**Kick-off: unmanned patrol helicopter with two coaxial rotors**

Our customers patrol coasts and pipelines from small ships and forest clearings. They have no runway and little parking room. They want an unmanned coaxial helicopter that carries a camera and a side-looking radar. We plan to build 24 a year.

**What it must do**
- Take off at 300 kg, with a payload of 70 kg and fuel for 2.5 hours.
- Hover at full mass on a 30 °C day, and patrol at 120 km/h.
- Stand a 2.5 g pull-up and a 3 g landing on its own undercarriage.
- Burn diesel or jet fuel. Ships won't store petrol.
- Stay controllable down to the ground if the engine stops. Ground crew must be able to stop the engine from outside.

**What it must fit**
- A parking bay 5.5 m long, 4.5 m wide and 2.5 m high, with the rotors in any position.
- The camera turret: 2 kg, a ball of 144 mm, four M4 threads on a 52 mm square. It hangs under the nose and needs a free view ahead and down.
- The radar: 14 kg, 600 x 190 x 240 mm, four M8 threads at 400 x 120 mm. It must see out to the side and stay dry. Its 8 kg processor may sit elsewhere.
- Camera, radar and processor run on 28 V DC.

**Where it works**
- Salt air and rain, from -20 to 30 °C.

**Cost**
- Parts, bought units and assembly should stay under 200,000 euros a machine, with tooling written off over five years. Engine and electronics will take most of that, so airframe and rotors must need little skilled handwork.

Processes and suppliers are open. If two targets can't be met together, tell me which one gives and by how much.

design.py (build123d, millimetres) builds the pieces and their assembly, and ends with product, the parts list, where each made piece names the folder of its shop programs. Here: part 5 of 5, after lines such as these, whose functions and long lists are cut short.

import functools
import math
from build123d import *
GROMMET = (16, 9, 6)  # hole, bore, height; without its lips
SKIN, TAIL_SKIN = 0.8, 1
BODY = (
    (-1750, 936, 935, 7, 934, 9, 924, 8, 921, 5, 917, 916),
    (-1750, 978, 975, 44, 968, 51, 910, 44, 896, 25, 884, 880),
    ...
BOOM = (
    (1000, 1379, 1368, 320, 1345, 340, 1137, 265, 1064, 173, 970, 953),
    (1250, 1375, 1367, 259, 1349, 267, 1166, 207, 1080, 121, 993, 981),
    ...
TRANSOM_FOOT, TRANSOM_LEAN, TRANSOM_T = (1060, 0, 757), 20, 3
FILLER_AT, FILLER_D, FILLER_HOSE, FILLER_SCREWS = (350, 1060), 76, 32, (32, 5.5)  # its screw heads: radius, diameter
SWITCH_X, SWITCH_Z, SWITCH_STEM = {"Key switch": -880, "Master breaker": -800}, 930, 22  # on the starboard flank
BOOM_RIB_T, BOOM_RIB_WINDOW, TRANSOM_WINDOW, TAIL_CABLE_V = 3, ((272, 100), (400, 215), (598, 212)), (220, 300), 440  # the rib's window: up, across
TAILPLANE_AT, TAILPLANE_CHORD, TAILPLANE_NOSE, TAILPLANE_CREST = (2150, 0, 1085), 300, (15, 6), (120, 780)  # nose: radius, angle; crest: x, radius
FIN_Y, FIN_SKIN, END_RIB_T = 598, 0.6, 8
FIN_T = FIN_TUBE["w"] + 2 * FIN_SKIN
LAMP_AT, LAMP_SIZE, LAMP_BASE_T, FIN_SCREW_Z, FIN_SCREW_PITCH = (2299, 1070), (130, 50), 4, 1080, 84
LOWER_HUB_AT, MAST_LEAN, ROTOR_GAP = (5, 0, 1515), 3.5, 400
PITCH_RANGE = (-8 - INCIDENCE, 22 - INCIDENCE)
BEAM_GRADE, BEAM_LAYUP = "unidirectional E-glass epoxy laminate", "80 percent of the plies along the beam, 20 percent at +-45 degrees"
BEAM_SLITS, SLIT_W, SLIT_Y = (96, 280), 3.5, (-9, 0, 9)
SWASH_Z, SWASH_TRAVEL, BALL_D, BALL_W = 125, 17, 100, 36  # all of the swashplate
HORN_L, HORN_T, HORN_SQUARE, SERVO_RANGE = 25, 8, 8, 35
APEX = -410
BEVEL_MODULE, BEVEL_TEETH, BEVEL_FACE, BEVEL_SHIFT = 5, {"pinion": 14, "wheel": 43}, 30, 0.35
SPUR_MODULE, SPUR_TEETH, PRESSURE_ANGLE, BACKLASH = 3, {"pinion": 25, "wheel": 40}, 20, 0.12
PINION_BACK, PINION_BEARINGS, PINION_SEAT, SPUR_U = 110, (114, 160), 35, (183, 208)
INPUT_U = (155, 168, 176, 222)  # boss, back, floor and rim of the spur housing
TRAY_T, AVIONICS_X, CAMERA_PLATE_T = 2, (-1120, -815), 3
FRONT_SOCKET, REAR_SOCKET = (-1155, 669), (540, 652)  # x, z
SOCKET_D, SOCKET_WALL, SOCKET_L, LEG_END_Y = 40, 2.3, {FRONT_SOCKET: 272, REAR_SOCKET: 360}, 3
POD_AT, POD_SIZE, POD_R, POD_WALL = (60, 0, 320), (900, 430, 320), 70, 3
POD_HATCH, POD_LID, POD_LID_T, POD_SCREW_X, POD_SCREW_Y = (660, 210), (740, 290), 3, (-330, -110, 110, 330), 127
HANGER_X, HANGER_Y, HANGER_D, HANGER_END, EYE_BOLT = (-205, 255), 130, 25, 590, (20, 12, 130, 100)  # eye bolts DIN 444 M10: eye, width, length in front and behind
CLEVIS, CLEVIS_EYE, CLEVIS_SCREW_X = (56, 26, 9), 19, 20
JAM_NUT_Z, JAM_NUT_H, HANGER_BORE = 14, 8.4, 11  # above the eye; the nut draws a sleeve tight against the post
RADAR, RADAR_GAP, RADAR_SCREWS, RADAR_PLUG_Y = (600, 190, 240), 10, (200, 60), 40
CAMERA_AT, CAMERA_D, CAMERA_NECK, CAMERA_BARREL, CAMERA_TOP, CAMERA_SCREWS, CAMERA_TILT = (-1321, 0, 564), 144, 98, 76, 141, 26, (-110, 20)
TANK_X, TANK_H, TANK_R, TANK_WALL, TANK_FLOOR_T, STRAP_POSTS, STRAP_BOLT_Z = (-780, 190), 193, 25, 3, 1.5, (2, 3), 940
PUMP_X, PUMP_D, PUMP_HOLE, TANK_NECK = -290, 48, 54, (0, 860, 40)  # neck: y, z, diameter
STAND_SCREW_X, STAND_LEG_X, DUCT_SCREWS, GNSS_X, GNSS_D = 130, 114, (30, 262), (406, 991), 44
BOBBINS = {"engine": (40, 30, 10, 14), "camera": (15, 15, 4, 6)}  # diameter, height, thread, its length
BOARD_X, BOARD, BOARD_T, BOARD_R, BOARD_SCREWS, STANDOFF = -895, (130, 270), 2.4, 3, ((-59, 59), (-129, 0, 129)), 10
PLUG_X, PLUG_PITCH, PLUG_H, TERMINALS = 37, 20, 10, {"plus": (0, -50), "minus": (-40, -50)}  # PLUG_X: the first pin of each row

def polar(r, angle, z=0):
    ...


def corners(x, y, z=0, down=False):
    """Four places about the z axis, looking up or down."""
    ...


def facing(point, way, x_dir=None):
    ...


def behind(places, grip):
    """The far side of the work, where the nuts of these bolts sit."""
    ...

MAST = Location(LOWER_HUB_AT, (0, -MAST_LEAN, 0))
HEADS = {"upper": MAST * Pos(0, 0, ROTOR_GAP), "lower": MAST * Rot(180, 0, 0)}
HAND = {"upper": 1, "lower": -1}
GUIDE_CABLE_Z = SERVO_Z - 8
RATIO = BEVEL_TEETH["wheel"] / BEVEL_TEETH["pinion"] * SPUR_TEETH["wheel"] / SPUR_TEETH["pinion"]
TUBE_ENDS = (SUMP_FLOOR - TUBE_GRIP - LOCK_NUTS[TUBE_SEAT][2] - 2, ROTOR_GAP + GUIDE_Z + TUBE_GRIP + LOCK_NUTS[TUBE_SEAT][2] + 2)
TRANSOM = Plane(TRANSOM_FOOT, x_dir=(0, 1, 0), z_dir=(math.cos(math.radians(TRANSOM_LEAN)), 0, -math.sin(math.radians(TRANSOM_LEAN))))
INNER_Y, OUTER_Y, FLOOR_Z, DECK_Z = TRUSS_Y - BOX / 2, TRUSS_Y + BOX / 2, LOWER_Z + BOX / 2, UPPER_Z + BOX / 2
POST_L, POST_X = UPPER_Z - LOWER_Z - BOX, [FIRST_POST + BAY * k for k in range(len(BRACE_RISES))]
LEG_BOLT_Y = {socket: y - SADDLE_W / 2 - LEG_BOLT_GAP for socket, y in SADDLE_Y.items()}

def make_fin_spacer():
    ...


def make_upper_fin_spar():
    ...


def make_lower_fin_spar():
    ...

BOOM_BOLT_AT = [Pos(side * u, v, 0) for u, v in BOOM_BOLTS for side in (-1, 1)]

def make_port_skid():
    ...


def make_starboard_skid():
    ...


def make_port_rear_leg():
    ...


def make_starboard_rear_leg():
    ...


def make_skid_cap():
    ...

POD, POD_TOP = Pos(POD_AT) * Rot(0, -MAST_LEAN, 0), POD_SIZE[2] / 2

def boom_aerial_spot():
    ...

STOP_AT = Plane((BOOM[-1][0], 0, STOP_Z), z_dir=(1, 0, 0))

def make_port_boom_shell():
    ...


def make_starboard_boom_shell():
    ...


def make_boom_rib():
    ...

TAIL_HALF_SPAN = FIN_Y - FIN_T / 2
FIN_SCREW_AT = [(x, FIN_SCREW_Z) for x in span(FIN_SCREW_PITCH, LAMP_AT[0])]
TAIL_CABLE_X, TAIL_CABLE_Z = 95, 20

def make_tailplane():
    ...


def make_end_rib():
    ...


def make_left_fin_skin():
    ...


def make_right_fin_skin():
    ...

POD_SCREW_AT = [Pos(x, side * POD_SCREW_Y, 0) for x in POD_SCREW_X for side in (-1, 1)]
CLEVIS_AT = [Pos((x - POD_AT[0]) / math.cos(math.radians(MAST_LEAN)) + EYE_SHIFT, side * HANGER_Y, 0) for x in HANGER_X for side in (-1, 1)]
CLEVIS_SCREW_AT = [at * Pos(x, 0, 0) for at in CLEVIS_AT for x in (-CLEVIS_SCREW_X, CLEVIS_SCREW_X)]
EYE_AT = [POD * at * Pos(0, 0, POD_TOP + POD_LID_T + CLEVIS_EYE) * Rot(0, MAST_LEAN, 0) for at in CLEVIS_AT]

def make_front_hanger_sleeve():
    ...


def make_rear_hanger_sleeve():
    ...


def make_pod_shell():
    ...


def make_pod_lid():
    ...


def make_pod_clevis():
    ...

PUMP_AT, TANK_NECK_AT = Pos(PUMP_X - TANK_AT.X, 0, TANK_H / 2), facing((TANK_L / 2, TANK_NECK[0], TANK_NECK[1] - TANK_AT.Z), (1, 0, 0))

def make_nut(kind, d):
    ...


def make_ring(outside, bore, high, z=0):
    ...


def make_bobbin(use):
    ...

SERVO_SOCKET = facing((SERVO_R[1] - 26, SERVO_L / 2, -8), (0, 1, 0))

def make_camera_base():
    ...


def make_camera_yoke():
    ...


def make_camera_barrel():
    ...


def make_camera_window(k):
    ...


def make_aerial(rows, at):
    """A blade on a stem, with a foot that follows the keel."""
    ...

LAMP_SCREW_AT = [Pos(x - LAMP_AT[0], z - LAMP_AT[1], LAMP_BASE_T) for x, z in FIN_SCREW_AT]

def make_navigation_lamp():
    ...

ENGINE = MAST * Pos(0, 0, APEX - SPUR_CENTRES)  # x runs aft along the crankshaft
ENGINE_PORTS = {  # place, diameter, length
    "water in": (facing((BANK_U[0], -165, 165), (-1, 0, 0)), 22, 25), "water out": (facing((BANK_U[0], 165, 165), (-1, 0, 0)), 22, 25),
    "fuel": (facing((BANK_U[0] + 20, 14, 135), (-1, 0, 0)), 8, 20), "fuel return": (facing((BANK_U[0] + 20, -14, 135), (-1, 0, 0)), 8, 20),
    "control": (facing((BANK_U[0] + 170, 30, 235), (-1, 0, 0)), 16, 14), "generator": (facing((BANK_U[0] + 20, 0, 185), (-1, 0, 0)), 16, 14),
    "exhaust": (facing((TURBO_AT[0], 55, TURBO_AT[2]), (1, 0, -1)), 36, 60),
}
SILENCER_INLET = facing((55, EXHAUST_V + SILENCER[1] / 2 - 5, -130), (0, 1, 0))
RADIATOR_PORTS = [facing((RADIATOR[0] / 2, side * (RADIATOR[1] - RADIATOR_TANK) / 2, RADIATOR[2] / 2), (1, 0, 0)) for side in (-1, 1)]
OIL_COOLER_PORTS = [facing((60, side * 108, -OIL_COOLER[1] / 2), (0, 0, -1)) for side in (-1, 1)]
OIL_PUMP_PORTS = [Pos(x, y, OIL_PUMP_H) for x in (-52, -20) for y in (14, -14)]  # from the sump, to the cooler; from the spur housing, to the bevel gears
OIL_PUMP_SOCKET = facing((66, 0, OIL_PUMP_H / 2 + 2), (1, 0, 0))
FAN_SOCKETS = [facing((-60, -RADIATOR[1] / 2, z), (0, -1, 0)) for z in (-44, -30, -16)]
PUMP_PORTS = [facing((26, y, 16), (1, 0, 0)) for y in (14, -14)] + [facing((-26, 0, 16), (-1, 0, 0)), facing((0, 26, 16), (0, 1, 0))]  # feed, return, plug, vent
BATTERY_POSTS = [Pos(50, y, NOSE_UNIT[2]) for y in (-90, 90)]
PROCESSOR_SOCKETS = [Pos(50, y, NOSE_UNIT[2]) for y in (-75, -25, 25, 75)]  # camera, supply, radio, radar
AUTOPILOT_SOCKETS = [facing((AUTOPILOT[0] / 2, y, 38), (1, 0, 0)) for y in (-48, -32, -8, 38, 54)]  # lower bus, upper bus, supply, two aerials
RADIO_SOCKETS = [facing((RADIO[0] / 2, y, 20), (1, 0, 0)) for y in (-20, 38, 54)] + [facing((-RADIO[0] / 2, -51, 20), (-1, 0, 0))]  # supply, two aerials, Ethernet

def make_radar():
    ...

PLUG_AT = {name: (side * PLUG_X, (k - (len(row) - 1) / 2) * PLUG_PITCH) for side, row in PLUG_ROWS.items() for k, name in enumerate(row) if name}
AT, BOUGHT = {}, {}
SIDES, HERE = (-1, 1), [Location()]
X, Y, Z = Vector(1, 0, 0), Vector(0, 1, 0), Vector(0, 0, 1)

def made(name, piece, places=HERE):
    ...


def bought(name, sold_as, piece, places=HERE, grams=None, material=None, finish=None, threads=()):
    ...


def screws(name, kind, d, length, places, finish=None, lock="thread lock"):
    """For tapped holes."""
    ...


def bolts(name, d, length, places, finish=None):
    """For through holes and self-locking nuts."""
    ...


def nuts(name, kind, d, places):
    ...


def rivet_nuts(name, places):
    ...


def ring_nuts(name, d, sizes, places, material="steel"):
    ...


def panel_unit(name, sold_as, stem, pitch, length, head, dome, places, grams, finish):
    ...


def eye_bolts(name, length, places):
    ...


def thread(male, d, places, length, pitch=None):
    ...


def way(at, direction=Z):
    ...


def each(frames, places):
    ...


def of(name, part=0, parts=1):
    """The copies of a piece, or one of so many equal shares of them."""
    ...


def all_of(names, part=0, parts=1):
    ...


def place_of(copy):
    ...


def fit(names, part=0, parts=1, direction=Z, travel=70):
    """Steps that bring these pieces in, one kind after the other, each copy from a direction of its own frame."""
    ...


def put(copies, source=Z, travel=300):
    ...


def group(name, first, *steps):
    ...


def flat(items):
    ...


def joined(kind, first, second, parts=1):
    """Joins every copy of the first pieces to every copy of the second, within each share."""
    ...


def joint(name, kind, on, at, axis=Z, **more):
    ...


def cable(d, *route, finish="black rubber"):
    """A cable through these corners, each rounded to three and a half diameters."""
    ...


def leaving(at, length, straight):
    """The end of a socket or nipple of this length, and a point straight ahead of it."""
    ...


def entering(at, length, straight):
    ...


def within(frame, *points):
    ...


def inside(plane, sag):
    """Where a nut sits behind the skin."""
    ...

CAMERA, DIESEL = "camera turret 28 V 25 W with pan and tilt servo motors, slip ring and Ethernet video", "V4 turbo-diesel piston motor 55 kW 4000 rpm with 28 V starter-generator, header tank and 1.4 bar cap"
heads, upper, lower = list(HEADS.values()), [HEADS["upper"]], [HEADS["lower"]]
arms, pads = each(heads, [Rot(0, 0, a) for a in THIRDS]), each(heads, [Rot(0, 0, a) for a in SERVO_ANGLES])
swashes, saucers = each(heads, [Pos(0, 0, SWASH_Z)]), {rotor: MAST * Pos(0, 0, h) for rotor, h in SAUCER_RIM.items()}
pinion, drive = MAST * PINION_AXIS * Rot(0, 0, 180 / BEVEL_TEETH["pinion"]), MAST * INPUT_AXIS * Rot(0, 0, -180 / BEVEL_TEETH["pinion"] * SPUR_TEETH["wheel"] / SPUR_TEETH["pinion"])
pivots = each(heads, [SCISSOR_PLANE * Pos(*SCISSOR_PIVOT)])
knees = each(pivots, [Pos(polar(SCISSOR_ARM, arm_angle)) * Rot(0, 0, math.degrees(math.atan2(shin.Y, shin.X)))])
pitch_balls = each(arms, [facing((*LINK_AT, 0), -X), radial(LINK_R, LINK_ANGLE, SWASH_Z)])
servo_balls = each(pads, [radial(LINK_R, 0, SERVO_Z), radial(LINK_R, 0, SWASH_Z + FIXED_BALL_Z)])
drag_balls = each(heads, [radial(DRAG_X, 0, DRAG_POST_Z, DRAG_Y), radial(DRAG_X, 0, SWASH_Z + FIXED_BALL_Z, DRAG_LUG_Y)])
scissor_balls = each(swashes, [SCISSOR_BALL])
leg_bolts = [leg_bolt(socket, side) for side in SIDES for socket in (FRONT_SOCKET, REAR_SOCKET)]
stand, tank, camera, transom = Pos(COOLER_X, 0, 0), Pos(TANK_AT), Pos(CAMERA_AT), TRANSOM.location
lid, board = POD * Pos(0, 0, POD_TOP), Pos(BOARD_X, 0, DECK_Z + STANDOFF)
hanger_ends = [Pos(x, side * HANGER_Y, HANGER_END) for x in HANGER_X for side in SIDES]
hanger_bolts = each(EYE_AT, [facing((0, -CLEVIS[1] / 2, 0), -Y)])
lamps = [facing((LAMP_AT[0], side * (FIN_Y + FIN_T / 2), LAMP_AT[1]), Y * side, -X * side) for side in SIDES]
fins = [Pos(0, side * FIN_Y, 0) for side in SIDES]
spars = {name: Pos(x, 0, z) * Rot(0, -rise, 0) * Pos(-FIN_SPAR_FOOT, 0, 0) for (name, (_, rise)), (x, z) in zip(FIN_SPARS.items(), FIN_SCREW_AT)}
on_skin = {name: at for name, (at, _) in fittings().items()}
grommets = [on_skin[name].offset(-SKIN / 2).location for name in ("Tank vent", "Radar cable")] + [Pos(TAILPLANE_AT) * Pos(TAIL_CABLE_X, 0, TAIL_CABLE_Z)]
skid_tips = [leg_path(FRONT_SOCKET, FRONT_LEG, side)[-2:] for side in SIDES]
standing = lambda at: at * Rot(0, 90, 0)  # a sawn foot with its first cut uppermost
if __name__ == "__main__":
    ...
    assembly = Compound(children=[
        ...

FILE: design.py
        *panel_unit("Stop button", "emergency stop button 22 mm, 28 V 3 A, opening contact", SWITCH_STEM, 1, 36, (30, 3), (26, 10), [STOP_AT.location], 50, "red plastic"),  # Stop button
        *panel_unit("Key switch", "key switch 22 mm, 28 V 3 A", SWITCH_STEM, 1, 36, (29, 3), (18, 4), [on_skin["Key switch"].location], 50, "chrome"),  # Key switch
        *panel_unit("Master breaker", "push-pull circuit breaker 28 V 100 A", SWITCH_STEM, 1, 36, (29, 3), (14, 5), [on_skin["Master breaker"].location], 70, "black plastic"),  # Master breaker
        *panel_unit("Radar altimeter", "radar altimeter 12 V 3 W", SWITCH_STEM, 1, 24, (60, 6), (52, 6), [on_skin["Radar altimeter"].location], 160, "dark grey plastic"),  # Radar altimeter
        *ring_nuts("Panel nut", SWITCH_STEM, (1, 29, 6), [*(inside(on_skin[name], 0.15) for name in (*SWITCH_X, "Radar altimeter")), inside(STOP_AT, TAIL_SKIN - SKIN)], "PA6"),  # Panel nut
        *bought("Grommet", "rubber grommet 16 x 9", make_ring(GROMMET[0] + 0.9, *GROMMET[1:], -GROMMET[2] / 2), grommets, 1, "rubber NBR", "black rubber"),  # Grommet
        *bought("Belly aerial", "blade aerial 840 MHz, belly", make_aerial(BODY, on_skin["Belly aerial"]), HERE, 180, "ABS", "white plastic"),  # Belly aerial

        *made("Port boom shell", make_port_boom_shell()),  # Port boom shell
        *made("Starboard boom shell", make_starboard_boom_shell()),  # Starboard boom shell
        *made("Boom rib", make_boom_rib(), [transom * Pos(0, 0, TRANSOM_T)]),  # Boom rib
        *nuts("Boom nut", "CLINCH", 5, each([transom * Pos(0, 0, TRANSOM_T + BOOM_RIB_T)], BOOM_BOLT_AT)),  # Boom nut
        *screws("Boom screw", "ISO4762", 5, 10, behind(each([transom], BOOM_BOLT_AT), 0)),  # Boom screw
        *bought("Boom aerial", "blade aerial 840 MHz, boom", make_aerial(BOOM, boom_aerial_spot()), HERE, 180, "ABS", "white plastic"),  # Boom aerial
        *made("Tailplane", make_tailplane(), [Pos(TAILPLANE_AT)]),  # Tailplane
        *made("End rib", make_end_rib(), [Pos(TAILPLANE_AT) * Plane.XZ.offset(y).location for y in (TAIL_HALF_SPAN - END_RIB_T, -TAIL_HALF_SPAN)]),  # End rib
        *made("Left fin skin", make_left_fin_skin(), fins),  # Left fin skin
        *made("Right fin skin", make_right_fin_skin(), fins),  # Right fin skin
        *bought("Cable bush", "rubber cable bush 8 x 5", make_ring(8.4, 5, END_RIB_T), each(AT["End rib"], [Pos(LAMP_AT[0] - TAILPLANE_AT[0], FIN_SCREW_Z - TAILPLANE_AT[2])]), 1, "rubber EPDM", "black rubber"),  # Cable bush
        *made("Upper fin spar", make_upper_fin_spar(), each(fins, [spars["upper fin spar"]])),  # Upper fin spar
        *made("Lower fin spar", make_lower_fin_spar(), each(fins, [spars["lower fin spar"]])),  # Lower fin spar
        *made("Fin spacer", make_fin_spacer(), each(fins, [Pos(x, FIN_SKIN - FIN_T / 2, z) * Rot(0, 0, 90) for x, z in FIN_SCREW_AT])),  # Fin spacer
        *bought("Navigation lamp", "navigation LED lamp 28 V 3 W on an aluminium base", make_navigation_lamp(), lamps, 90, "aluminium", "#23251f plastic"),  # Navigation lamp
        *screws("Fin screw", "ISO7380", 5, 50, each(lamps, LAMP_SCREW_AT), "blackened steel"),  # Fin screw

        *made("Port skid", make_port_skid()),  # Port skid
        *made("Starboard skid", make_starboard_skid()),  # Starboard skid
        *made("Port rear leg", make_port_rear_leg()),  # Port rear leg
        *made("Starboard rear leg", make_starboard_rear_leg()),  # Starboard rear leg
        *made("Skid cap", make_skid_cap(), [facing(tip, tip - heel) for heel, tip in skid_tips]),  # Skid cap
        *bolts("Leg bolt", 6, 50, leg_bolts),  # Leg bolt
        *nuts("Leg nut", "ISO10511", 6, behind(leg_bolts, SOCKET_D)),  # Leg nut

        *made("Pod shell", make_pod_shell(), [POD]),  # Pod shell
        *rivet_nuts("Rivet nut", each([lid], POD_SCREW_AT)),  # Rivet nut
        *made("Pod lid", make_pod_lid(), [lid]),  # Pod lid
        *screws("Pod screw", "ISO7380", 5, 14, each([lid * Pos(0, 0, POD_LID_T)], POD_SCREW_AT)),  # Pod screw
        *bought("Radar", "side-looking radar, aerial and transmitter, 28 V 120 W", make_radar(), [lid], 14000, "aluminium", "light grey paint", thread(False, 8, corners(*RADAR_SCREWS), 20)),  # Radar
        *screws("Radar screw", "ISO4017", 8, 20, each([lid], corners(*RADAR_SCREWS, POD_LID_T))),  # Radar screw
        *bought("Plug grommet", "rubber grommet, hole 22, bore 17.5, for 3 mm sheet", make_ring(22.5, 17.5, POD_LID_T), [lid * Pos(0, RADAR_PLUG_Y, 0)], 1, "rubber EPDM", "black rubber"),  # Plug grommet
        *made("Pod clevis", make_pod_clevis(), each([lid * Pos(0, 0, POD_LID_T)], CLEVIS_AT)),  # Pod clevis
        *screws("Clevis screw", "ISO7380", 5, 12, behind(each([lid], CLEVIS_SCREW_AT), 0)),  # Clevis screw
        *eye_bolts("Front eye bolt", EYE_BOLT[2], EYE_AT[:2]),  # Front eye bolt
        *eye_bolts("Rear eye bolt", EYE_BOLT[3], EYE_AT[2:]),  # Rear eye bolt
        *bought("Jam nut", "ISO4032 M10", make_nut("ISO4032", 10), each(EYE_AT, [Pos(0, 0, JAM_NUT_Z)]), finish="blackened steel"),  # Jam nut
        *made("Front hanger sleeve", make_front_hanger_sleeve(), [standing(at) for at in hanger_ends[:2]]),  # Front hanger sleeve
        *made("Rear hanger sleeve", make_rear_hanger_sleeve(), [standing(at) for at in hanger_ends[2:]]),  # Rear hanger sleeve
        *bolts("Hanger bolt", 10, 40, hanger_bolts, "blackened steel"),  # Hanger bolt
        *nuts("Hanger nut", "ISO10511", 10, behind(hanger_bolts, CLEVIS[1])),  # Hanger nut
        *bought("Camera base", CAMERA, make_camera_base(), [camera], 500, "aluminium", "#c9c9c6 paint", thread(False, 4, corners(CAMERA_SCREWS, CAMERA_SCREWS, CAMERA_TOP), 8)),  # Camera base
        *bought("Camera yoke", CAMERA, make_camera_yoke(), [camera], 600, "aluminium", "#c9c9c6 paint"),  # Camera yoke
        *bought("Camera barrel", CAMERA, make_camera_barrel(), [camera], 900, "aluminium", "#c9c9c6 paint"),  # Camera barrel
        *bought("Daylight window", CAMERA, make_camera_window(0), [camera], 8, "glass", "#16181c plastic"),  # Daylight window
        *bought("Infrared window", CAMERA, make_camera_window(1), [camera], 5, "glass", "#16181c plastic"),  # Infrared window
        *bought("Camera isolator", "rubber bobbin 15 x 15 M4", make_bobbin("camera"), each([camera], corners(CAMERA_SCREWS, CAMERA_SCREWS, CAMERA_TOP)), 6, "rubber NR", "black rubber", thread(True, 4, HERE, 6) + thread(False, 4, [Pos(0, 0, BOBBINS["camera"][1])], 6)),  # Camera isolator
        *screws("Camera screw", "ISO4762", 4, 8, each(AT["Camera isolator"], [Pos(0, 0, BOBBINS["camera"][1] + CAMERA_PLATE_T)])),  # Camera screw
    ])

    BLUE, BLACK, BRIGHT = "#3a6099 paint", "#1d1d1f paint", "aluminium"
    SHEET, BAR, STRONG = "aluminium 5052-H32", "aluminium 6061-T6", "aluminium 7075-T6"
    MADE = (
        (BAR, BRIGHT, "Lower longeron, Upper longeron, Post, Brace, Lower cross tube, Upper cross tube, Boom strut, Short foot, Tall foot, Hanger post, Front socket saddle, Socket saddle, Saddle cap, Crush sleeve, Upper fin spar, Lower fin spar, Fin spacer, End rib"),
        (SHEET, BRIGHT, "Front former, Middle former, Rear former, Tank floor, Nose tray, Avionics tray, Camera plate, Tank strap, Radiator stand, Boom rib, Saucer spider, Bearing retainer, Foot bearing ring"),
        (SHEET, BLUE, "Port shell, Starboard shell, Nose cowl, Engine cowl, Transom, Port boom shell, Starboard boom shell, Tailplane, Left fin skin, Right fin skin, Pod lid, Upper dome, Upper bowl, Lower dome, Lower bowl"),
        (SHEET, BLACK, "Front duct, Rear duct, Scoop grille, Blade cap, Blade skin"),
        (BAR, BLACK, "Upper blade, Lower blade, Root cuff, Pod clevis, Front hanger sleeve, Rear hanger sleeve"),
        ("alloy steel 42CrMo4", "steel", "Port skid, Starboard skid, Port rear leg, Starboard rear leg"),
        ("mild steel S235", "steel", "Skid cap"),
        ("alloy steel 42CrMo4", "zinc steel", "Front skid socket, Skid socket"),
        ("rubber NBR", "black rubber", "Saddle liner"),  # 80 Shore A
        (BAR, BRIGHT, "Gearbox mount, Gearbox case, Bottom cover, Top cover, Sump, Spur housing, Spur cover, Mast collar, Cup lid, Upper guide, Lower guide, Servo plate, Drag post, Root plug"),
        (STRONG, BRIGHT, "Upper hub, Lower hub, Upper hub cap, Lower hub cap, Blade clamp, Pitch lever, Upper drive cup, Lower drive cup, Swash ball, Fixed ring, Seat cap, Turning ring, Servo horn, Scissor lug, Scissor arm, Scissor link"),
        ("phenolic laminate", "#1d1d1f plastic", "Flexbeam"),
        ("foam", "white plastic", "Blade core"),  # rigid, of 50 kg/m3
        ("stainless steel 303", "stainless steel", "Pitch rod"),
        ("case-hardening steel 16MnCr5", "steel", "Bevel pinion, Spur wheel, Input shaft, Outer shaft wheel, Inner shaft wheel"),
        ("alloy steel 42CrMo4", "steel", "Outer shaft, Inner shaft, Mast tube, Mast tube foot, Mast tube head, Neck ring, Cone spacer"),
        ("HDPE", "#3a6099 plastic", "Pod shell"),
        ("HDPE", "white plastic", "Fuel tank"),
        ("FR4", "green plastic", "Power board"),
    )
    pieces = {name: {"folder": "cross_tube" if "cross" in name else name.lower().replace(" ", "_"), "material": material, "finish": finish} for material, finish, names in MADE for name in names.split(", ")}
    pieces["Flexbeam"] |= {"grade": BEAM_GRADE, "layup": BEAM_LAYUP}

    blade_of = lambda k: f"{'Upper' if k < 3 else 'Lower'} blade-{k % 3 + 1}"
    end = lambda kind, k: [f"{kind} ball-{k + 1}", f"{kind} ball screw-{k + 1}"]
    bodies = {
        "frame": ["Lower longeron-1"],
        "lower rotor": all_of("Outer shaft, Outer shaft wheel, Outer shaft nut, Thrust bearing inner, Neck bearing inner, Neck ring, Mast collar, Collar screw, Collar bearing outer, Collar seal, Lower hub, Lower hub cap, Lower drive cup, Lower dome, Lower bowl, Bowl screw, Bowl nut, Dome screw")
        + all_of("Wheel key, Hub key, Flexbeam, Root bolt, Root nut, Scissor lug, Lug screw", 1, 2),
        "upper rotor": all_of("Inner shaft, Inner shaft wheel, Inner shaft nut, Foot bearing inner, Foot washer, Collar bearing inner, Upper hub, Upper hub cap, Upper drive cup, Cup lid, Lid screw, Tube bearing outer")
        + all_of("Wheel key, Hub key, Flexbeam, Root bolt, Root nut, Scissor lug, Lug screw", 0, 2),
        "pinion": all_of("Bevel pinion, Pinion bearing cone, Cone spacer, Pinion key, Spur wheel, Pinion nut"),
        "engine": all_of("Input shaft, Input front bearing inner, Input rear bearing inner, Drive key, Freewheel, Clutch, Coupling, Crankshaft"),  # as in flight; the clutch slips at idle, and the freewheel in autorotation
        "camera pan": of("Camera yoke"),
        "camera tilt": all_of("Camera barrel, Daylight window, Infrared window"),
    }

    joints = [joint("lower rotor", "hinge", "frame", HEADS["lower"]), joint("upper rotor", "hinge", "frame", HEADS["upper"]),
              joint("pinion", "hinge", "frame", pinion * Pos(0, 0, PINION_BEARINGS[1])), joint("engine", "hinge", "frame", drive * Pos(0, 0, INPUT_U[3])),
              joint("camera pan", "hinge", "frame", camera), joint("camera tilt", "hinge", "camera pan", camera, Y, range=CAMERA_TILT)]
    loops, LINK_SWING = [], [-25, 25]
    ball_loop = lambda first, second, at: {"between": [first, second], "type": "ball", "at": at.position, "axis": way(at)}
    for n, (rotor, head) in enumerate(HEADS.items()):
        slider, fixed, turning, arm, link, drag = (f"{rotor} {name}" for name in ("swash lift", "swashplate", "turning ring", "scissor arm", "scissor link", "drag link"))
        bodies |= {slider: of("Swash ball", n, 2), fixed: all_of("Fixed ring, Seat cap, Seat screw, Swash bearing inner", n, 2) + end("Drag", 2 * n + 1),
                   turning: all_of("Turning ring, Bearing retainer, Retainer screw, Swash bearing outer", n, 2) + end("Scissor", n), arm: all_of("Scissor arm, Scissor screw, Scissor nut", n, 2),
                   link: all_of("Scissor link, Scissor rod end, Scissor rod nut", n, 2), drag: all_of("Drag coupler, Drag rod end, Drag rod nut", n, 2)}
        joints += [joint(slider, "slide", "frame", swashes[n], range=[-SWASH_TRAVEL, SWASH_TRAVEL]), joint(fixed, "ball", slider, swashes[n], range=[-8, 8]), joint(turning, "hinge", fixed, swashes[n]),
                   joint(arm, "hinge", f"{rotor} rotor", pivots[n], range=[-20, 20]), joint(link, "hinge", arm, knees[n], range=[-20, 20]), joint(drag, "ball", "frame", drag_balls[2 * n], range=LINK_SWING)]
        loops += [ball_loop(link, turning, scissor_balls[n]), ball_loop(drag, fixed, drag_balls[2 * n + 1])]
        for k in range(3 * n, 3 * n + 3):
            blade, rod_body, horn, servo_link = (f"{rotor} {name} {k % 3 + 1}" for name in ("pitch", "pitch link", "servo", "servo link"))
            bodies |= {blade: [blade_of(k), *all_of("Blade clamp, Beam bolt, Balance bolt, Beam nut, Pitch lever, Lever bolt, Lever nut, Blade core, Blade skin, Blade cap, Root plug, Root cuff, Blade bolt, Blade nut", k, 6), *end("Pitch", 2 * k)],
                       rod_body: all_of("Pitch rod, Pitch rod end, Pitch rod nut", k, 6), horn: all_of("Servo output, Servo horn, Horn screw, Pinch screw", k, 6) + end("Servo", 2 * k),
                       servo_link: all_of("Servo coupler, Servo rod end, Servo rod nut", k, 6)}
            bodies[turning] += end("Pitch", 2 * k + 1)
            bodies[fixed] += end("Servo", 2 * k + 1)
            joints += [joint(blade, "hinge", f"{rotor} rotor", arms[k] * Pos(sum(BEAM_SLITS) / 2, 0, 0), X * HAND[rotor], range=PITCH_RANGE, flexes=f"Flexbeam-{k + 1}"),  # the beam also bends for flap and lag
                       joint(rod_body, "ball", blade, pitch_balls[2 * k], range=LINK_SWING), joint(horn, "hinge", "frame", AT["Servo horn"][k], Z * HAND[rotor], range=[-SERVO_RANGE, SERVO_RANGE]),
                       joint(servo_link, "ball", horn, servo_balls[2 * k], range=LINK_SWING)]
            loops += [ball_loop(rod_body, turning, pitch_balls[2 * k + 1]), ball_loop(servo_link, fixed, servo_balls[2 * k + 1])]

    strap_posts = [f"Post-{n * len(POST_X) + k + 1}" for k in STRAP_POSTS for n in (0, 1)]
    socket_tubes = all_of("Front skid socket, Skid socket")
    joins = [
        # Each closed tube of the frame needs a 2 mm vent hole for welding, drilled at the jig; these are left out
        *joined("weld", "Post, Brace", "Lower longeron, Upper longeron", 2), *joined("weld", "Boom strut, Short foot, Tall foot", "Upper longeron", 2),
        *joined("weld", "Lower cross tube, Camera plate, Tank floor, Front former, Middle former, Rear former", "Lower longeron"),
        *joined("weld", "Upper cross tube, Front former, Middle former, Rear former, Transom", "Upper longeron"), *joined("weld", "Boom strut", "Transom"),
        *([f"Hanger post-{k + 1}", f"Lower cross tube-{k // 2 + 1}", "weld"] for k in range(4)), *(["Tank floor-1", f"Lower cross tube-{k}", "weld"] for k in (1, 5)),
        *([f"Crush sleeve-{k + 1}", tube, "weld"] for k, tube in enumerate(strap_posts)), *([pad, seat, "glue"] for pad, seat in zip(of("Tank pad"), [*strap_posts, *of("Tank floor") * 2, *of("Tank strap")])),
        *([copy, f"Upper longeron-{k % 2 + 1}", "crimp"] for k, copy in enumerate(of("Frame nut"))),
        *joined("weld", "Front socket saddle, Socket saddle", "Lower longeron", 2), *([liner, tube, "glue"] for n, tube in enumerate(socket_tubes) for liner in of("Saddle liner", n, 2)),
        *([liner, half, "clamp"] for halves in ("Front socket saddle, Socket saddle", "Saddle cap") for liner, half in zip(of("Saddle liner"), all_of(halves))), *joined("press", "Cap dowel", "Saddle cap", 4),
        *joined("weld", "Tank neck", "Fuel tank"), *joined("press", "Pump grommet", "Fuel tank, Fuel pump"), *joined("press", "Standoff", "Avionics tray"), *joined("press", "Oil pump nut", "Radiator stand"),
        # The gearbox's flanges and plugs, and the mast tube's seat, are closed with liquid sealant; shims set the bevel gears' backlash and the engine's line
        *joined("press", "Pinion bearing cup, Cover dowel", "Spur housing"), *joined("press", "Input seal", "Spur cover"),
        *joined("press", "Pinion bearing cone", "Bevel pinion"), *joined("press", "Input front bearing inner, Input rear bearing inner, Freewheel", "Input shaft"), *joined("press", "Clutch", "Freewheel"),
        *joined("press", "Thrust bearing inner, Neck bearing inner", "Outer shaft"), *joined("press", "Thrust bearing outer, Neck bearing outer", "Top cover"),
        *joined("press", "Foot bearing inner, Collar bearing inner", "Inner shaft"), *joined("clamp", "Servo horn", "Servo output", 6),
        *joined("press", "Foot bearing outer", "Bottom cover"), *joined("press", "Collar bearing outer, Collar seal", "Mast collar"),
        *joined("weld", "Mast tube foot, Mast tube head", "Mast tube"), *joined("press", "Tube bearing inner", "Mast tube head"), *joined("press", "Tube bearing outer", "Cup lid"), *joined("press", "Mast seal", "Lower guide"),
        *joined("press", "Swash bearing inner", "Fixed ring", 2), *joined("press", "Swash bearing outer", "Turning ring", 2),
        *joined("press", "Coupling", "Crankshaft"), *joined("clamp", "Air filter", "Engine"),  # the coupling takes the flywheel's pins in rubber bushes
        *([copy, blade_of(k), "glue"] for k in range(6) for copy in all_of("Blade skin, Blade core, Root plug, Root cuff, Blade cap", k, 6)), *joined("glue", "Blade skin", "Blade core", 6),
        *joined("glue", "Upper bowl, Saucer spider", "Upper dome"), *joined("press", "Spider nut", "Saucer spider"), *joined("press", "Bowl nut", "Lower bowl"),
        *joined("glue", "Front former, Middle former, Rear former, Belly aerial", "Port shell, Starboard shell"), *joined("weld", "Transom", "Port shell, Starboard shell"), *joined("weld", "Port shell", "Starboard shell"),
        *joined("glue", "Rear duct", "Engine cowl"), *([copy, f"{wall}-1", "press"] for copy, wall in zip(of("Grommet"), ("Starboard shell", "Starboard shell", "Tailplane"))),
        *([copy, f"{side} shell-1", kind] for n, side in enumerate(("Port", "Starboard")) for name, kind in (("Cowl nut", "crimp"), ("Scoop grille", "glue")) for copy in of(name, n, 2)),
        *joined("weld", "Boom rib, Tailplane", "Port boom shell, Starboard boom shell"), *joined("weld", "Port boom shell", "Starboard boom shell"), *joined("weld", "End rib", "Tailplane"), *joined("press", "Cable bush", "End rib", 2),
        *joined("glue", "Boom aerial", "Port boom shell, Starboard boom shell"), *joined("press", "Boom nut", "Boom rib"),  # the aerials are bedded in elastic sealant
        *joined("weld", "Left fin skin", "Right fin skin", 2), *joined("glue", "Upper fin spar, Lower fin spar", "Left fin skin, Right fin skin", 2),
        *([copy, f"{side} skid-1", "weld"] for n, side in enumerate(("Port", "Starboard")) for copy in (f"{side} rear leg-1", f"Skid cap-{n + 1}")),
        *joined("crimp", "Rivet nut", "Pod shell"), *joined("press", "Plug grommet", "Pod lid, Radar"),  # the lid and its screws are bedded in elastic sealant
    ]

    up, aft = way(MAST), way(MAST, X)
    rings = lambda name, k=0, parts=1: all_of(f"{name} inner, {name} outer", k, parts)

    def link_group(kind, middle, k, parts):
        """A link: each rod end, with its ball and its lock nut, is screwed into the middle piece."""
        ends = [(copy, copy.replace("rod end", "ball"), copy.replace("end", "nut"), way(place_of(copy), X)) for copy in of(f"{kind} rod end", k, parts)]
        return [*(group(f"{copy} unit", [copy, ball], put(nut, shank, 30)) for copy, ball, nut, shank in ends),
                group(f"{kind} link {k + 1}", of(middle, k, parts), [put(f"@{copy} unit", -shank, 30) for copy, _, _, shank in ends])]

    def bench_work(n, rotor):
        """Hub, servo plate and swashplate of one head, each built on the bench."""
        name, z, share = rotor.title(), way(HEADS[rotor]), range(3 * n, 3 * n + 3)
        return [
            [group(f"arm {k + 1}", of("Flexbeam", k, 6), fit("Blade clamp", k, 6, X, 120), fit("Pitch lever", k, 6, Y), fit("Beam bolt, Balance bolt, Lever bolt, Beam nut, Lever nut", k, 6)) for k in share],
            group(f"{rotor} hub", f"{name} hub-1", [put(f"@arm {k + 1}", z, 60) for k in share], fit(f"{name} hub cap"), fit("Root bolt, Root nut", n, 2)),
            group(f"{rotor} cup", f"{name} drive cup-1", fit("Scissor lug", n, 2, X), fit("Lug screw", n, 2), fit("Scissor arm", n, 2, X), fit("Scissor screw, Scissor nut", 2 * n, 4, travel=30)),
            group(f"{rotor} servos", of("Servo plate", n, 2), [put(all_of("Servo, Servo output", k, 6), -z, 60) for k in share], fit("Drag post", n, 2, -Z), fit("Servo screw, Post screw, Servo horn, Horn screw, Pinch screw", n, 2)),
            group(f"{rotor} ring", of("Turning ring", n, 2), put(rings("Swash bearing", n, 2), z, 40), fit("Bearing retainer, Retainer screw", n, 2)),
            [link_group(kind, middle, k, 6) for k in share for kind, middle in (("Pitch", "Pitch rod"), ("Servo", "Servo coupler"))], link_group("Drag", "Drag coupler", n, 2), link_group("Scissor", "Scissor link", n, 2),
            group(f"{rotor} swashplate", of("Fixed ring", n, 2), fit("Swash ball", n, 2, -Z), put(f"@{rotor} ring", -z, 60), fit("Seat cap", n, 2, -Z), fit("Seat screw", n, 2),
                  [[put(f"@Pitch link {k + 1}", way(pitch_balls[2 * k + 1]), 40), fit("Pitch ball screw", 2 * k + 1, 12)] for k in share], put(f"@Scissor link {n + 1}", way(scissor_balls[n]), 12), fit("Scissor ball screw", n, 2, travel=22)),
        ]

    def linked(n):
        return [[put(f"@Servo link {k + 1}", way(pads[k], X), 30) for k in range(3 * n, 3 * n + 3)], fit("Servo ball screw", n, 2, travel=25), put(f"@Drag link {n + 1}", way(heads[n], X), 40), fit("Drag ball screw", n, 2, travel=25)]

    def bladed(n):
        return [[[group(f"blade {k + 1}", blade_of(k), fit("Blade core", k, 6, -Y), fit("Blade skin", k, 6), put(of("Root plug", k, 6), -out, 90), put(of("Root cuff", k, 6), -out, 90), fit("Blade cap", k, 6, X)), put(f"@blade {k + 1}", out, 100)]
                 for k in range(3 * n, 3 * n + 3) for out in [way(arms[k], X)]], fit("Blade bolt", n, 2, travel=55), fit("Blade nut", n, 2, travel=20)]

    def moved(copy, *moves):
        return {"put": [copy], "path": list(moves)}

    def carried(copy, off, *moves):
        return moved(copy, way(place_of(copy)) * off, *moves)

    order = flat([
        {"put": of("Lower longeron")}, put(of("Lower cross tube")), put("Tank floor-1"), put(of("Post")), [put(copy) for copy in of("Brace")], put(of("Upper longeron")), put(of("Upper cross tube")), put(all_of("Short foot, Tall foot, Boom strut")), fit("Crush sleeve", direction=-X, travel=40),
        put("Transom-1", TRANSOM.z_dir), put(all_of("Hanger post, Front socket saddle, Socket saddle, Front former, Middle former, Rear former"), -Z, 400),
        put("Camera plate-1", Z, 20), fit("Frame nut"),
        [[group(f"socket {n + 1}", tube, [put(liner, Y * side, 60) for liner, side in zip(of("Saddle liner", n, 2), SIDES)]), put(f"@socket {n + 1}", -Z, 100)] for n, tube in enumerate(socket_tubes)],
        [[group(f"saddle cap {k + 1}", cap, fit("Cap dowel", k, 4, travel=20)), put(f"@saddle cap {k + 1}", -Z, 70)] for k, cap in enumerate(of("Saddle cap"))], fit("Saddle bolt"),
        group("port shell", "Port shell-1", fit("Cowl nut", 0, 2, travel=15), fit("Scoop grille", 0, 2, travel=20)), group("starboard shell", "Starboard shell-1", fit("Cowl nut", 1, 2, travel=15), fit("Scoop grille", 1, 2, -Z, 20)),
        put("@port shell", -Y, 500), put("@starboard shell", Y, 500),

        # The body is welded and painted; all that follows goes in, and comes out again, through the two cowls
        fit("Beacon, Fuel filler, Key switch, Master breaker, Radar altimeter", travel=60), fit("Grommet", 0, 3), fit("Grommet", 1, 3), put("Belly aerial-1", on_skin["Belly aerial"].z_dir, 40),
        carried("Beacon nut-1", 30, -X * 220, Z * 300), carried("Beacon nut-2", 100, -Y * 200, Z * 800), carried("Filler nut-1", 60, Y * 100, Z * 600), [carried(copy, 70, -X * 80, Z * 900) for copy in of("Panel nut")[:2]], carried("Panel nut-3", 30, Z * 900),
        [[group(f"{side} skid", f"{side} skid-1", put(f"{side} rear leg-1"), fit("Skid cap", n, 2)), put(f"@{side} skid", Y * SIDES[n], 400)] for n, side in enumerate(("Port", "Starboard"))],
        [[carried(f"Leg bolt-{2 * n + 1}", 68, Z * 800), carried(f"Leg nut-{2 * n + 1}", 12, Vector(-125, -side * LEG_BOLT_Y[FRONT_SOCKET], 0), -Z * 200),
          carried(f"Leg bolt-{2 * n + 2}", 52, Z * 900), carried(f"Leg nut-{2 * n + 2}", 12, Z * 900)] for n, side in enumerate(SIDES)],
        [carried(pad, 10, Z * 350, X * (400 - place_of(pad).position.X), Z * 500) for pad in of("Tank pad")[:6]],
        group("tank", "Fuel tank-1", fit("Tank neck, Pump grommet"), fit("Fuel pump", travel=220)), moved("@tank", Z * 150, X * 800, Z * 700),
        [[group(f"strap {k + 1}", of("Tank strap", k, 2), fit("Tank pad", 6 + k, 8)), moved(f"@strap {k + 1}", Z * 200, X * 700, Z * 500)] for k in (0, 1)],
        [carried(copy, off, Z * 200, X * 700, Z * 500) for name, off in (("Strap bolt", 45), ("Strap nut", 12)) for copy in of(name)],
        group("coolers", "Radiator stand-1", fit("Oil pump nut", travel=10), put("Radiator-1"), put("Fan-1", -Z), fit("Fan screw"), put("Oil cooler-1", -Z), fit("Oil cooler screw, Oil pump, Oil pump screw"), put("Front duct-1"), fit("Duct screw")),
        moved("@coolers", X * 330, Z * 46, X * 750, Z * 600), fit("Tray screw", 3, 4, travel=14), moved("Silencer-1", -TRANSOM.z_dir * 20, -X * 150, Z * 800), fit("Silencer screw"),
        [[group(f"nose tray {n + 1}", of("Nose tray", n, 2), put(unit), fit("Nose unit screw", n, 2)), put(f"@nose tray {n + 1}", Z, 500), fit("Tray screw", n, 4)] for n, unit in enumerate(("Battery-1", "Radar processor-1"))],
        group("avionics", "Avionics tray-1", fit("Standoff", direction=-Z), put(all_of("Autopilot, Radio, Power board")), fit("Avionics screw, Board screw")), moved("@avionics", Z * 30, -X * 60, Z * 400), fit("Tray screw", 2, 4),

        group("inner shaft", "Inner shaft-1", fit("Wheel key", 0, 2), put("Inner shaft wheel-1", -up, 100)),
        group("outer shaft", "Outer shaft-1", put("Neck ring-1", -up, 180), put(rings("Neck bearing"), -up, 180), put("Top cover-1", -up, 180), put(rings("Thrust bearing"), -up, 100),
              [carried(copy, 4, -up * 80) for copy in of("Wheel key", 1, 2)], put("Outer shaft wheel-1", -up, 80), fit("Outer shaft nut", 0, 2)),
        group("pinion", "Spur housing-1", put(["Pinion bearing cone-1", "Pinion bearing cup-1"], -aft, 40), put("Bevel pinion-1", -aft, 130), put("Cone spacer-1", aft, 100), put(["Pinion bearing cone-2", "Pinion bearing cup-2"], aft, 80),
              fit("Cover dowel")),
        # Each bearing is pressed on by its inner ring, with the shaft's other end on the anvil; the unit then slides into the spur housing, and the cover over it
        group("input shaft", "Input shaft-1", put(rings("Input rear bearing"), aft, 80), put(rings("Input front bearing"), -aft, 30)),
        group("mast tube", "Mast tube-1", fit("Mast tube head"), fit("Mast tube foot", direction=-Z), fit("Tube key", 0, 2)), group("spur cover", "Spur cover-1", fit("Input seal")),
        group("gearbox", "Bottom cover-1", put(rings("Foot bearing"), -up, 40), put("@inner shaft", up, 100), put("Foot bearing ring-1", -up, 50), put("Foot washer-1", -up, 50), fit("Inner shaft nut", 0, 2), put("Gearbox case-1", up, 1000), put("Gearbox mount-1", -up, 80),
              fit("Bottom cover screw"), put("Sump-1", -up, 60), fit("Sump screw"), put("@pinion", aft, 100), fit("Spur housing screw"), [carried(copy, 6, aft * 80) for copy in of("Pinion key")], fit("Spur wheel, Pinion nut"), put("@input shaft", aft, 100), put("@spur cover", aft, 100),
              fit("Spur cover screw, Drive key"), put("@outer shaft", up, 900), fit("Top cover screw, Sight glass, Speed pickup, Oil filler, Oil jet, Spur oil jet, Oil nipple, Drain plug", travel=35), put("@mast tube", up, 1100), fit("Mast tube nut", 0, 2)),
        moved("@gearbox", up * 20, aft * 250, up * 600), [carried(copy, 60, aft * 300, Z * 600) for copy in of("Mount bolt")], fit("Freewheel, Clutch", travel=60),

        group("boom rib", "Boom rib-1", fit("Boom nut")),
        group("boom", "Tailplane-1", [put(copy, Y * side, 20) for name in ("End rib", "Cable bush") for copy, side in zip(of(name), SIDES)], put("Port boom shell-1", -Y, 700), put("@boom rib", Y, 600), put("Starboard boom shell-1", Y, 700),
              moved("Grommet-3", Z * 60, -X * 1200), put("Boom aerial-1", boom_aerial_spot().z_dir, 40), put("Stop button-1", X, 40), put("Panel nut-4", -X, 1500)),
        put("@boom", TRANSOM.z_dir, 100), [carried(copy, 14, *[TRANSOM.y_dir * 100] * (k < 2), -X * 250, Z * 600) for k, copy in enumerate(of("Boom screw"))],
        [[group(f"fin {n + 1}", of("Left fin skin", n, 2), put(all_of("Upper fin spar, Lower fin spar", n, 2), Y), put(of("Fin spacer", n, 2), Y), put(of("Right fin skin", n, 2), Y)), put(f"@fin {n + 1}", Y * side, 100)] for n, side in enumerate(SIDES)], fit("Navigation lamp, Fin screw"),
        fit("Engine mount"), group("engine", all_of("Engine, Crankshaft"), put("Coupling-1", -aft, 50), fit("Air filter")), moved("@engine", aft * 24, Z * 600), fit("Engine bolt", travel=30),
        group("rear duct", "Rear duct-1", fit("Satellite aerial, Satellite aerial nut")), group("engine cowl", "Engine cowl-1", put("@rear duct", -Z, 100)),

        bench_work(1, "lower"), group("lower guide", "Lower guide-1", fit("Mast seal", direction=-Z)), put("@lower guide", up, 800), put("@lower servos", up, 800), fit("Lower guide screw", travel=35),
        put("@lower swashplate", up, 700), linked(1), fit("Hub key", 1, 2), put("@lower cup", up, 650), [carried(copy, 30, -way(pivots[1], X) * 20, up * 800) for copy in all_of("Scissor screw, Scissor nut", 3, 4)], put("@engine cowl", Z, 400), fit("Engine cowl screw", travel=12),
        group("lower bowl", "Lower bowl-1", fit("Bowl nut", travel=10)), put("@lower bowl", up, 650), fit("Bowl screw"), put("@lower hub", up, 600), fit("Outer shaft nut", 1, 2, travel=550),
        [fit("Pitch ball screw", 2 * k, 12, travel=22) for k in range(3, 6)], put("Lower dome-1", up, 520), fit("Dome screw"),
        put("Mast collar-1", up, 450), fit("Collar screw"), put(rings("Collar bearing"), up, 450), fit("Collar seal", travel=450), bladed(1),
        bench_work(0, "upper"), fit("Hub key", 0, 2), put("@upper hub", up, 200), put("@upper cup", up, 150), fit("Inner shaft nut", 1, 2, travel=80),
        group("cup lid", "Cup lid-1", put(rings("Tube bearing"), up, 20)), put("@cup lid", up, 60), fit("Lid screw"), fit("Tube key", 1, 2),
        group("upper controls", "Upper guide-1", put("@upper servos", -up, 160), fit("Upper guide screw"), put("@upper swashplate", -up, 80), linked(0)),
        put("@upper controls", up, 200), fit("Mast tube nut", 1, 2, travel=140), [fit("Pitch ball screw", 2 * k, 12, travel=22) for k in range(3)], fit("Scissor screw, Scissor nut", 1, 4, travel=30),
        group("spider", "Saucer spider-1", fit("Spider nut")), group("top saucer", "Upper dome-1", put("@spider", -up, 60), put("Upper bowl-1", -up, 60)), put("@top saucer", up, 200), [moved(copy, -up * 125, way(arm, X) * 300) for copy, arm in zip(of("Spider screw"), arms)],
        bladed(0),

        group("camera", all_of("Camera base, Camera yoke, Camera barrel, Daylight window, Infrared window"), fit("Camera isolator")), put("@camera", -Z, 150), fit("Camera screw"), put("Nose cowl-1", Z, 250), fit("Nose cowl screw", travel=12),
        [[group(f"hanger {k + 1}", eye, put(f"Jam nut-{k + 1}", Z, 140), put(sleeve, Z, 140)), put(f"@hanger {k + 1}", -Z, 140)]
         for k, (eye, sleeve) in enumerate(zip(all_of("Front eye bolt, Rear eye bolt"), all_of("Front hanger sleeve, Rear hanger sleeve")))],
        group("pod shell", "Pod shell-1", fit("Rivet nut")),
        group("pod", "Pod lid-1", fit("Pod clevis, Clevis screw, Plug grommet"), put("Radar-1", -way(lid), 50), fit("Radar screw"), put("@pod shell", -Z), fit("Pod screw")), put("@pod", -Z, 100), fit("Hanger bolt", travel=45), fit("Hanger nut", travel=15),
    ])

    # 28 V bus: the starter-generator (2 kW, 70 A) and the buffer battery (25.6 V, 40 Ah, 150 A fuse), on 16 mm2 to the 100 A master breaker and the power board: 62 A, and 86 A with all servos at their peak.
    #   Servos, 7.5 A fuse each: 3 A, 7 A peak, with driver and position sensor inside; the upper ones' cables run up the fixed mast tube. Each rotor's servos have a CAN bus of their own to the autopilot.
    #   Avionics, 3 A: 12 V 2 A converter for the autopilot, the radio and the radar altimeter, which share the third CAN bus with the engine. The GNSS aerials go to the autopilot, the blade aerials to the radio.
    #   Fans, 15 A each: 8.9 A. Oil pump, 5 A: 2.5 A. Lights, 3 A: beacons and fin lamps.
    #   Payload, 10 A: the processor, and through it the radar and the camera (with its own motor drivers and encoders), 7.3 A; their pictures and commands go by Ethernet through the processor to the radio.
    #   Engine, 10 A, through K1: engine control 3 A (injection, starter release, oil and heat sensors, both rotor speed pickups), fuel pump and sender 2.5 A. The coil of K1 has a fuse of its own, 2 A.
    #   The stop button or the key drops K1, which cuts injection and fuel; servos and oil pump stay powered for autorotation. With the rotors turning, the engine is stopped by radio, or with the button at the end of the boom.
    # Then the hoses: water to the radiator (the engine cools its own oil with it), fuel feed and return, filler, exhaust, tank vent, and the gear oil, which carries 1.7 kW at 15 K:
    # from the sump through pump and cooler to the spur gears' jet, and from the spur housing through the pump's second section to the bevel gears' jet.
    # Each loom is one line for all its cores; plugs, hose clamps and the ties to the frame are left out
    board_top, lane = DECK_Z + STANDOFF + BOARD_T + PLUG_H, lambda side, k: side * (OUTER_Y + 12 + 11 * k)
    riser = lambda at, z: [Vector(BOARD_X + at[0], at[1], board_top), Vector(BOARD_X + at[0], at[1], z)]
    plug = lambda name, z: riser((PLUG_AT[name][0] * (1 + 3 / PLUG_X), PLUG_AT[name][1]), z)
    loom = lambda name, rise, y, z, x: [*plug(name, rise), Vector(-800, y, rise), Vector(-745, y, z), Vector(x, y, z)]  # aft along the frame, under the fans
    stem = lambda at, length, straight: entering(at * Rot(180, 0, 0), length, straight)
    climbing = lambda at, straight, z: [*leaving(at, 8, straight), Vector(at.position.X + 8 + straight, at.position.Y, z)]
    on_engine = lambda name, straight: entering(ENGINE * ENGINE_PORTS[name][0], ENGINE_PORTS[name][2], straight)
    breaker = lambda x, straight: [point + X * x for point in stem(AT["Master breaker"][0], 36, straight)]
    posts, pump, oil_pump = each(AT["Battery"], BATTERY_POSTS), each(AT["Fuel pump"], PUMP_PORTS), each(AT["Oil pump"], OIL_PUMP_PORTS)
    processor, oil = each(AT["Radar processor"], PROCESSOR_SOCKETS), each(AT["Oil cooler"], OIL_COOLER_PORTS)
    autopilot, radio = each(AT["Autopilot"], AUTOPILOT_SOCKETS), each(AT["Radio"], RADIO_SOCKETS)
    servo_sockets = each(AT["Servo"], [SERVO_SOCKET])
    transom_hole = lambda y: within(transom, (y, TAIL_CABLE_V, -40), (y, TAIL_CABLE_V, 50))
    round_mast = ([], [polar(160, 180, -280), polar(165, 140, -285)], [polar(160, -60, -272), polar(155, -10, -275)])
    cables = [
        cable(9, leaving(posts[0], 14, 75), (-1300, -50, 1085), riser(TERMINALS["minus"], 1085)[::-1]),
        cable(9, leaving(posts[1], 14, 40), (-1300, lane(1, 6), 1030), (-900, lane(1, 6), 1030), breaker(-5, 75), finish="red rubber"),
        cable(9, breaker(6, 45)[::-1], (-790, lane(1, 8), 1160), riser(TERMINALS["plus"], 1160)[::-1], finish="red rubber"),
        *(cable(9, leaving(posts[k], 14, 50 + 12 * k), (-1290, lane(-1, 4), 1031 + 12 * k), (250, lane(-1, 4), 1031 + 12 * k), within(ENGINE, (340, 10 * k - 5, 185)), on_engine("generator", 60)[1] + Y * (10 * k - 5), finish=finish)
          for k, finish in ((0, "black rubber"), (1, "red rubber"))),
        *(cable(5, loom(f"lower servo {k + 1}", 1050 + 7 * k, lane(-1, 2), 1024 + 7 * k, -230), within(MAST, *([polar(175, -140, -290), *round_mast[k]] if k else [])), within(pads[3 + k], polar(160, 45, 270), polar(150, 45, GUIDE_CABLE_Z)), entering(servo_sockets[3 + k], 4, 22)) for k in range(3)),
        *(cable(5, loom(f"upper servo {k + 1}", 1056 + 7 * k, lane(-1, 1), 1010 + 7 * k, foot.X), (foot.X, lane(-1, 1), foot.Z), foot, within(pads[k] * Rot(0, 0, 60), (5.5, 0, GUIDE_CABLE_Z), (100, 0, GUIDE_CABLE_Z)), entering(servo_sockets[k], 4, 23))
          for k in range(3) for foot in within(pads[k] * Rot(0, 0, 60), (5.5, 0, TUBE_ENDS[0] - ROTOR_GAP - 22 - 5 * k))),
        *(cable(4, plug(f"{rotor} bus", 1104 + 6 * k), climbing(autopilot[k], 22, 1104 + 6 * k)[::-1]) for k, rotor in enumerate(("lower", "upper"))),
        cable(5, plug("autopilot", 1118), climbing(autopilot[2], 22, 1118)[::-1]), cable(4, plug("radio", 1056), climbing(radio[0], 26, 1056)[::-1]),
        cable(4, loom("altimeter", 1078, lane(1, 2), 1024, 300), (380, lane(1, 3), 1030), (700, lane(1, 3), 1030), (700, lane(1, 3), 780), (690, 110, 745), stem(AT["Radar altimeter"][0], 24, 35)),
        cable(8, plug("payload", 1100), entering(processor[1], 14, 109)),
        cable(8, leaving(processor[3], 14, 75), (-1050, lane(1, 4), 1066), (-900, lane(1, 4), 1043), (40, lane(1, 4), 1043), (40, lane(1, 4), 660), entering(lid * Pos(0, RADAR_PLUG_Y, 0), POD_LID_T + 4, 143)),
        cable(6, leaving(processor[0], 14, 45), entering(camera, CAMERA_TOP + 8, 323)), cable(6, leaving(processor[2], 14, 31), entering(radio[3], 8, 45)[1]),
        cable(4, plug("belly beacon", 1084), (-925, lane(1, 2), 1084), (-925, lane(1, 2), 630), stem(AT["Beacon"][1], 14, 50)),
        cable(4, loom("tail lights", 1092, lane(1, 3), 1034, 330), (400, lane(1, 9), 1120), (960, lane(1, 7), 1120), (1080, 100, 1300), stem(AT["Beacon"][0], 14, 45)),
        *(cable(3, stem(AT["Beacon"][0], 14, 90)[::-1], transom_hole(side * 4), (2100, side * 3, 1170), (TAILPLANE_AT[0] + TAIL_CABLE_X, side * 3, 1150), (TAILPLANE_AT[0] + TAIL_CABLE_X, side * 3, TAILPLANE_AT[2]),
                (LAMP_AT[0], side * 200, FIN_SCREW_Z), (LAMP_AT[0], side * (FIN_Y + FIN_T / 2), FIN_SCREW_Z)) for side in SIDES),
        cable(4, plug("key", 1072), (-900, lane(1, 8), 1072), stem(AT["Key switch"][0], 36, 40)), cable(4, loom("stop", 1064, lane(1, 5), 1024, 900), (1080, 100, 1190), transom_hole(20), (2400, 20, 1190), stem(AT["Stop button"][0], 36, 40)),
        cable(5, loom("fuel pump", 1050, lane(1, 0), 1024, -420), (-385, 0, 1024), entering(pump[2], 20, 49)),
        cable(8, loom("engine", 1062, lane(1, 1), 1040, -200), (-100, lane(1, 1), 1068), (250, lane(1, 1), 1068), within(ENGINE, (330, 30, 235)), on_engine("control", 60)),
        *(cable(5, plug(f"fan {k + 1}", at.position.Z + 8), (-800, -345, at.position.Z), entering(at, 6, 45)) for k, at in enumerate(each(AT["Fan"], FAN_SOCKETS))),
        cable(4, loom("oil pump", 1126, lane(1, 0), 1046, -458), entering(AT["Oil pump"][0] * OIL_PUMP_SOCKET, 6, 105)),
        *(cable(3, climbing(autopilot[3 + k], 14, 1134 + 6 * k), (-800, lane(-1, 5), 1134 + 6 * k), (-745, lane(-1, 5), 1012 + 6 * k), (300, lane(-1, 5), 1012 + 6 * k), (390, lane(-1, 9), 1130 + 6 * k), *route, stem(AT["Satellite aerial"][k], 12, 22))
          for k, route in enumerate(([(GNSS_X[0], -240, 1310)], [(GNSS_X[1], lane(-1, 6), 1136), (GNSS_X[1], -190, 1310)]))),
        cable(4, leaving(radio[1], 8, 25), (-977, lane(1, 1), 1022), (-977, lane(1, 1), 650), (-760, 100, 610), stem(on_skin["Belly aerial"].location, 15, 50)),
        cable(4, leaving(radio[2], 8, 16), (-986, lane(1, 3), 1012), (900, lane(1, 3), 1012), (1080, 20, 1175), transom_hole(0), (1480, 0, 1100), stem(boom_aerial_spot().location, 15, 45)),
        *(cable(3, leaving(at, 21, 25), within(MAST, polar(165, 100, APEX + 70 + 6 * k), (200, 110, APEX + 125 + 6 * k)), within(ENGINE, (400, 24 + 12 * k, 243)), on_engine("control", 40)[1] + Y * (12 * k - 6)) for k, at in enumerate(AT["Speed pickup"])),
        *(cable(22, leaving(AT["Radiator"][0] * at, 25, 300), on_engine(name, 150)) for at, name in zip(RADIATOR_PORTS, ("water in", "water out"))),
        *(cable(8, leaving(at, 20, 45), (-175, side * 100, 1075), within(MAST, (-100, side * 150, APEX + 30), (200, side * 150, APEX + 60)), on_engine(name, 130)) for at, name, side in zip(pump, ("fuel", "fuel return"), (1, -1))),
        cable(FILLER_HOSE, leaving(tank * TANK_NECK_AT, 30, 135), (350, -215, 910), stem(AT["Fuel filler"][0], 50, 114)),
        cable(36, on_engine("exhaust", 0)[1], entering(transom * SILENCER_INLET, 25, 90), finish="stainless steel"),
        cable(8, leaving(pump[3], 20, 45), (PUMP_X, 91, 1140), (PUMP_X, lane(1, 6), 1140), (PUMP_X, lane(1, 6), 680), stem(on_skin["Tank vent"].location, -3, 90)),
        cable(12, leaving(AT["Oil nipple"][0], 20, 50), (-200, -30, 1096), entering(oil_pump[0], 20, 130)),
        cable(12, leaving(oil_pump[1], 20, 45), (-367, -108, 955), entering(oil[0], 20, 45)),
        cable(12, leaving(oil[1], 20, 45), (-420, 108, 955), (-330, 108, 1040), (-180, 176, 1050), (120, 176, 1050), entering(AT["Spur oil jet"][0], 20, 95)),
        cable(12, leaving(AT["Oil nipple"][1], 20, 52), (110, -70, 932), (-40, -60, 932), (-200, -75, 960), (-290, -34, 1096), entering(oil_pump[2], 20, 70)),
        cable(12, leaving(oil_pump[3], 20, 45), (-240, 130, 1095), (-100, 205, 1105), (110, 205, 1110), entering(AT["Oil jet"][0], 20, 60)),
    ]

    ROTOR_RPM, ROTOR_TORQUE = 4000 / RATIO, 625  # both rotors together: 131 N m at the crank, less 3 % in the gears
    servos = [f"{rotor} servo {k}" for rotor in HEADS for k in (1, 2, 3)]

    product = {
        "name": "Coaxial patrol helicopter drone",
        "yearly": 24,
        "pieces": pieces | BOUGHT,
        "bodies": bodies,
        "joins": joins,
        "joints": joints,
        "loops": loops,
        "couples": [{"follows": "pinion", "drive": "lower rotor", "ratio": BEVEL_TEETH["wheel"] / BEVEL_TEETH["pinion"], "between": ["Bevel pinion-1", "Outer shaft wheel-1"]},
                    {"follows": "upper rotor", "drive": "pinion", "ratio": BEVEL_TEETH["pinion"] / BEVEL_TEETH["wheel"], "between": ["Inner shaft wheel-1", "Bevel pinion-1"]},
                    {"follows": "engine", "drive": "pinion", "ratio": -SPUR_TEETH["wheel"] / SPUR_TEETH["pinion"], "between": ["Input shaft-1", "Spur wheel-1"]}],
        "drives": [{"joint": "lower rotor", "by": ["Engine-1", "Crankshaft-1"], "rated": ROTOR_TORQUE, "peak": 680, "speed": round(6 * ROTOR_RPM)},
                   *({"joint": name, "by": [f"Servo-{k + 1}", f"Servo output-{k + 1}"], "rated": 20, "peak": 34, "speed": 150} for k, name in enumerate(servos)),
                   {"joint": "camera pan", "by": ["Camera base-1", "Camera yoke-1"], "rated": 0.4, "peak": 0.8, "speed": 60},
                   {"joint": "camera tilt", "by": ["Camera yoke-1", "Camera barrel-1"], "rated": 0.3, "peak": 0.6, "speed": 60}],
        "tools": [{"on": "Pod lid-1", "at": POD_AT, "payload_kg": 70}],  # the whole payload; the pod, the radar with its processor and the camera, as drawn, are 32 kg of it
        "balances": True,
        "cables": cables,
        "order": order,
        "show": [{"move": {"lower rotor": 240, "camera tilt": -45}, "seconds": 1.2},
                 {"move": {"lower rotor": 600, **dict.fromkeys(servos, 22), "camera pan": 90}, "seconds": 1.4, "steady": True},
                 {"move": {"lower rotor": 1080, **dict(zip(servos, (20, 2, -12) * 2)), "camera pan": -60, "camera tilt": -90}, "seconds": 1.7, "steady": True},
                 {"move": {"lower rotor": 1440, **dict.fromkeys(servos, 0), "camera pan": 0, "camera tilt": 0}, "seconds": 1.7}],
        "spec": {"grams": 222000,
                 "volts": 28, "hot": {"Battery-1": 20},
                 # Each rotor's lift; a blade's pull at 20 % over its speed; the payload
                 "loads": [*({"on": f"{rotor.title()} hub-1", "newtons": 1500, "way": up} for rotor in HEADS), {"on": "Upper blade-1", "newtons": 23000, "way": way(arms[0], X)}, {"on": "Pod lid-1", "newtons": 690, "way": -Z}]},
    }
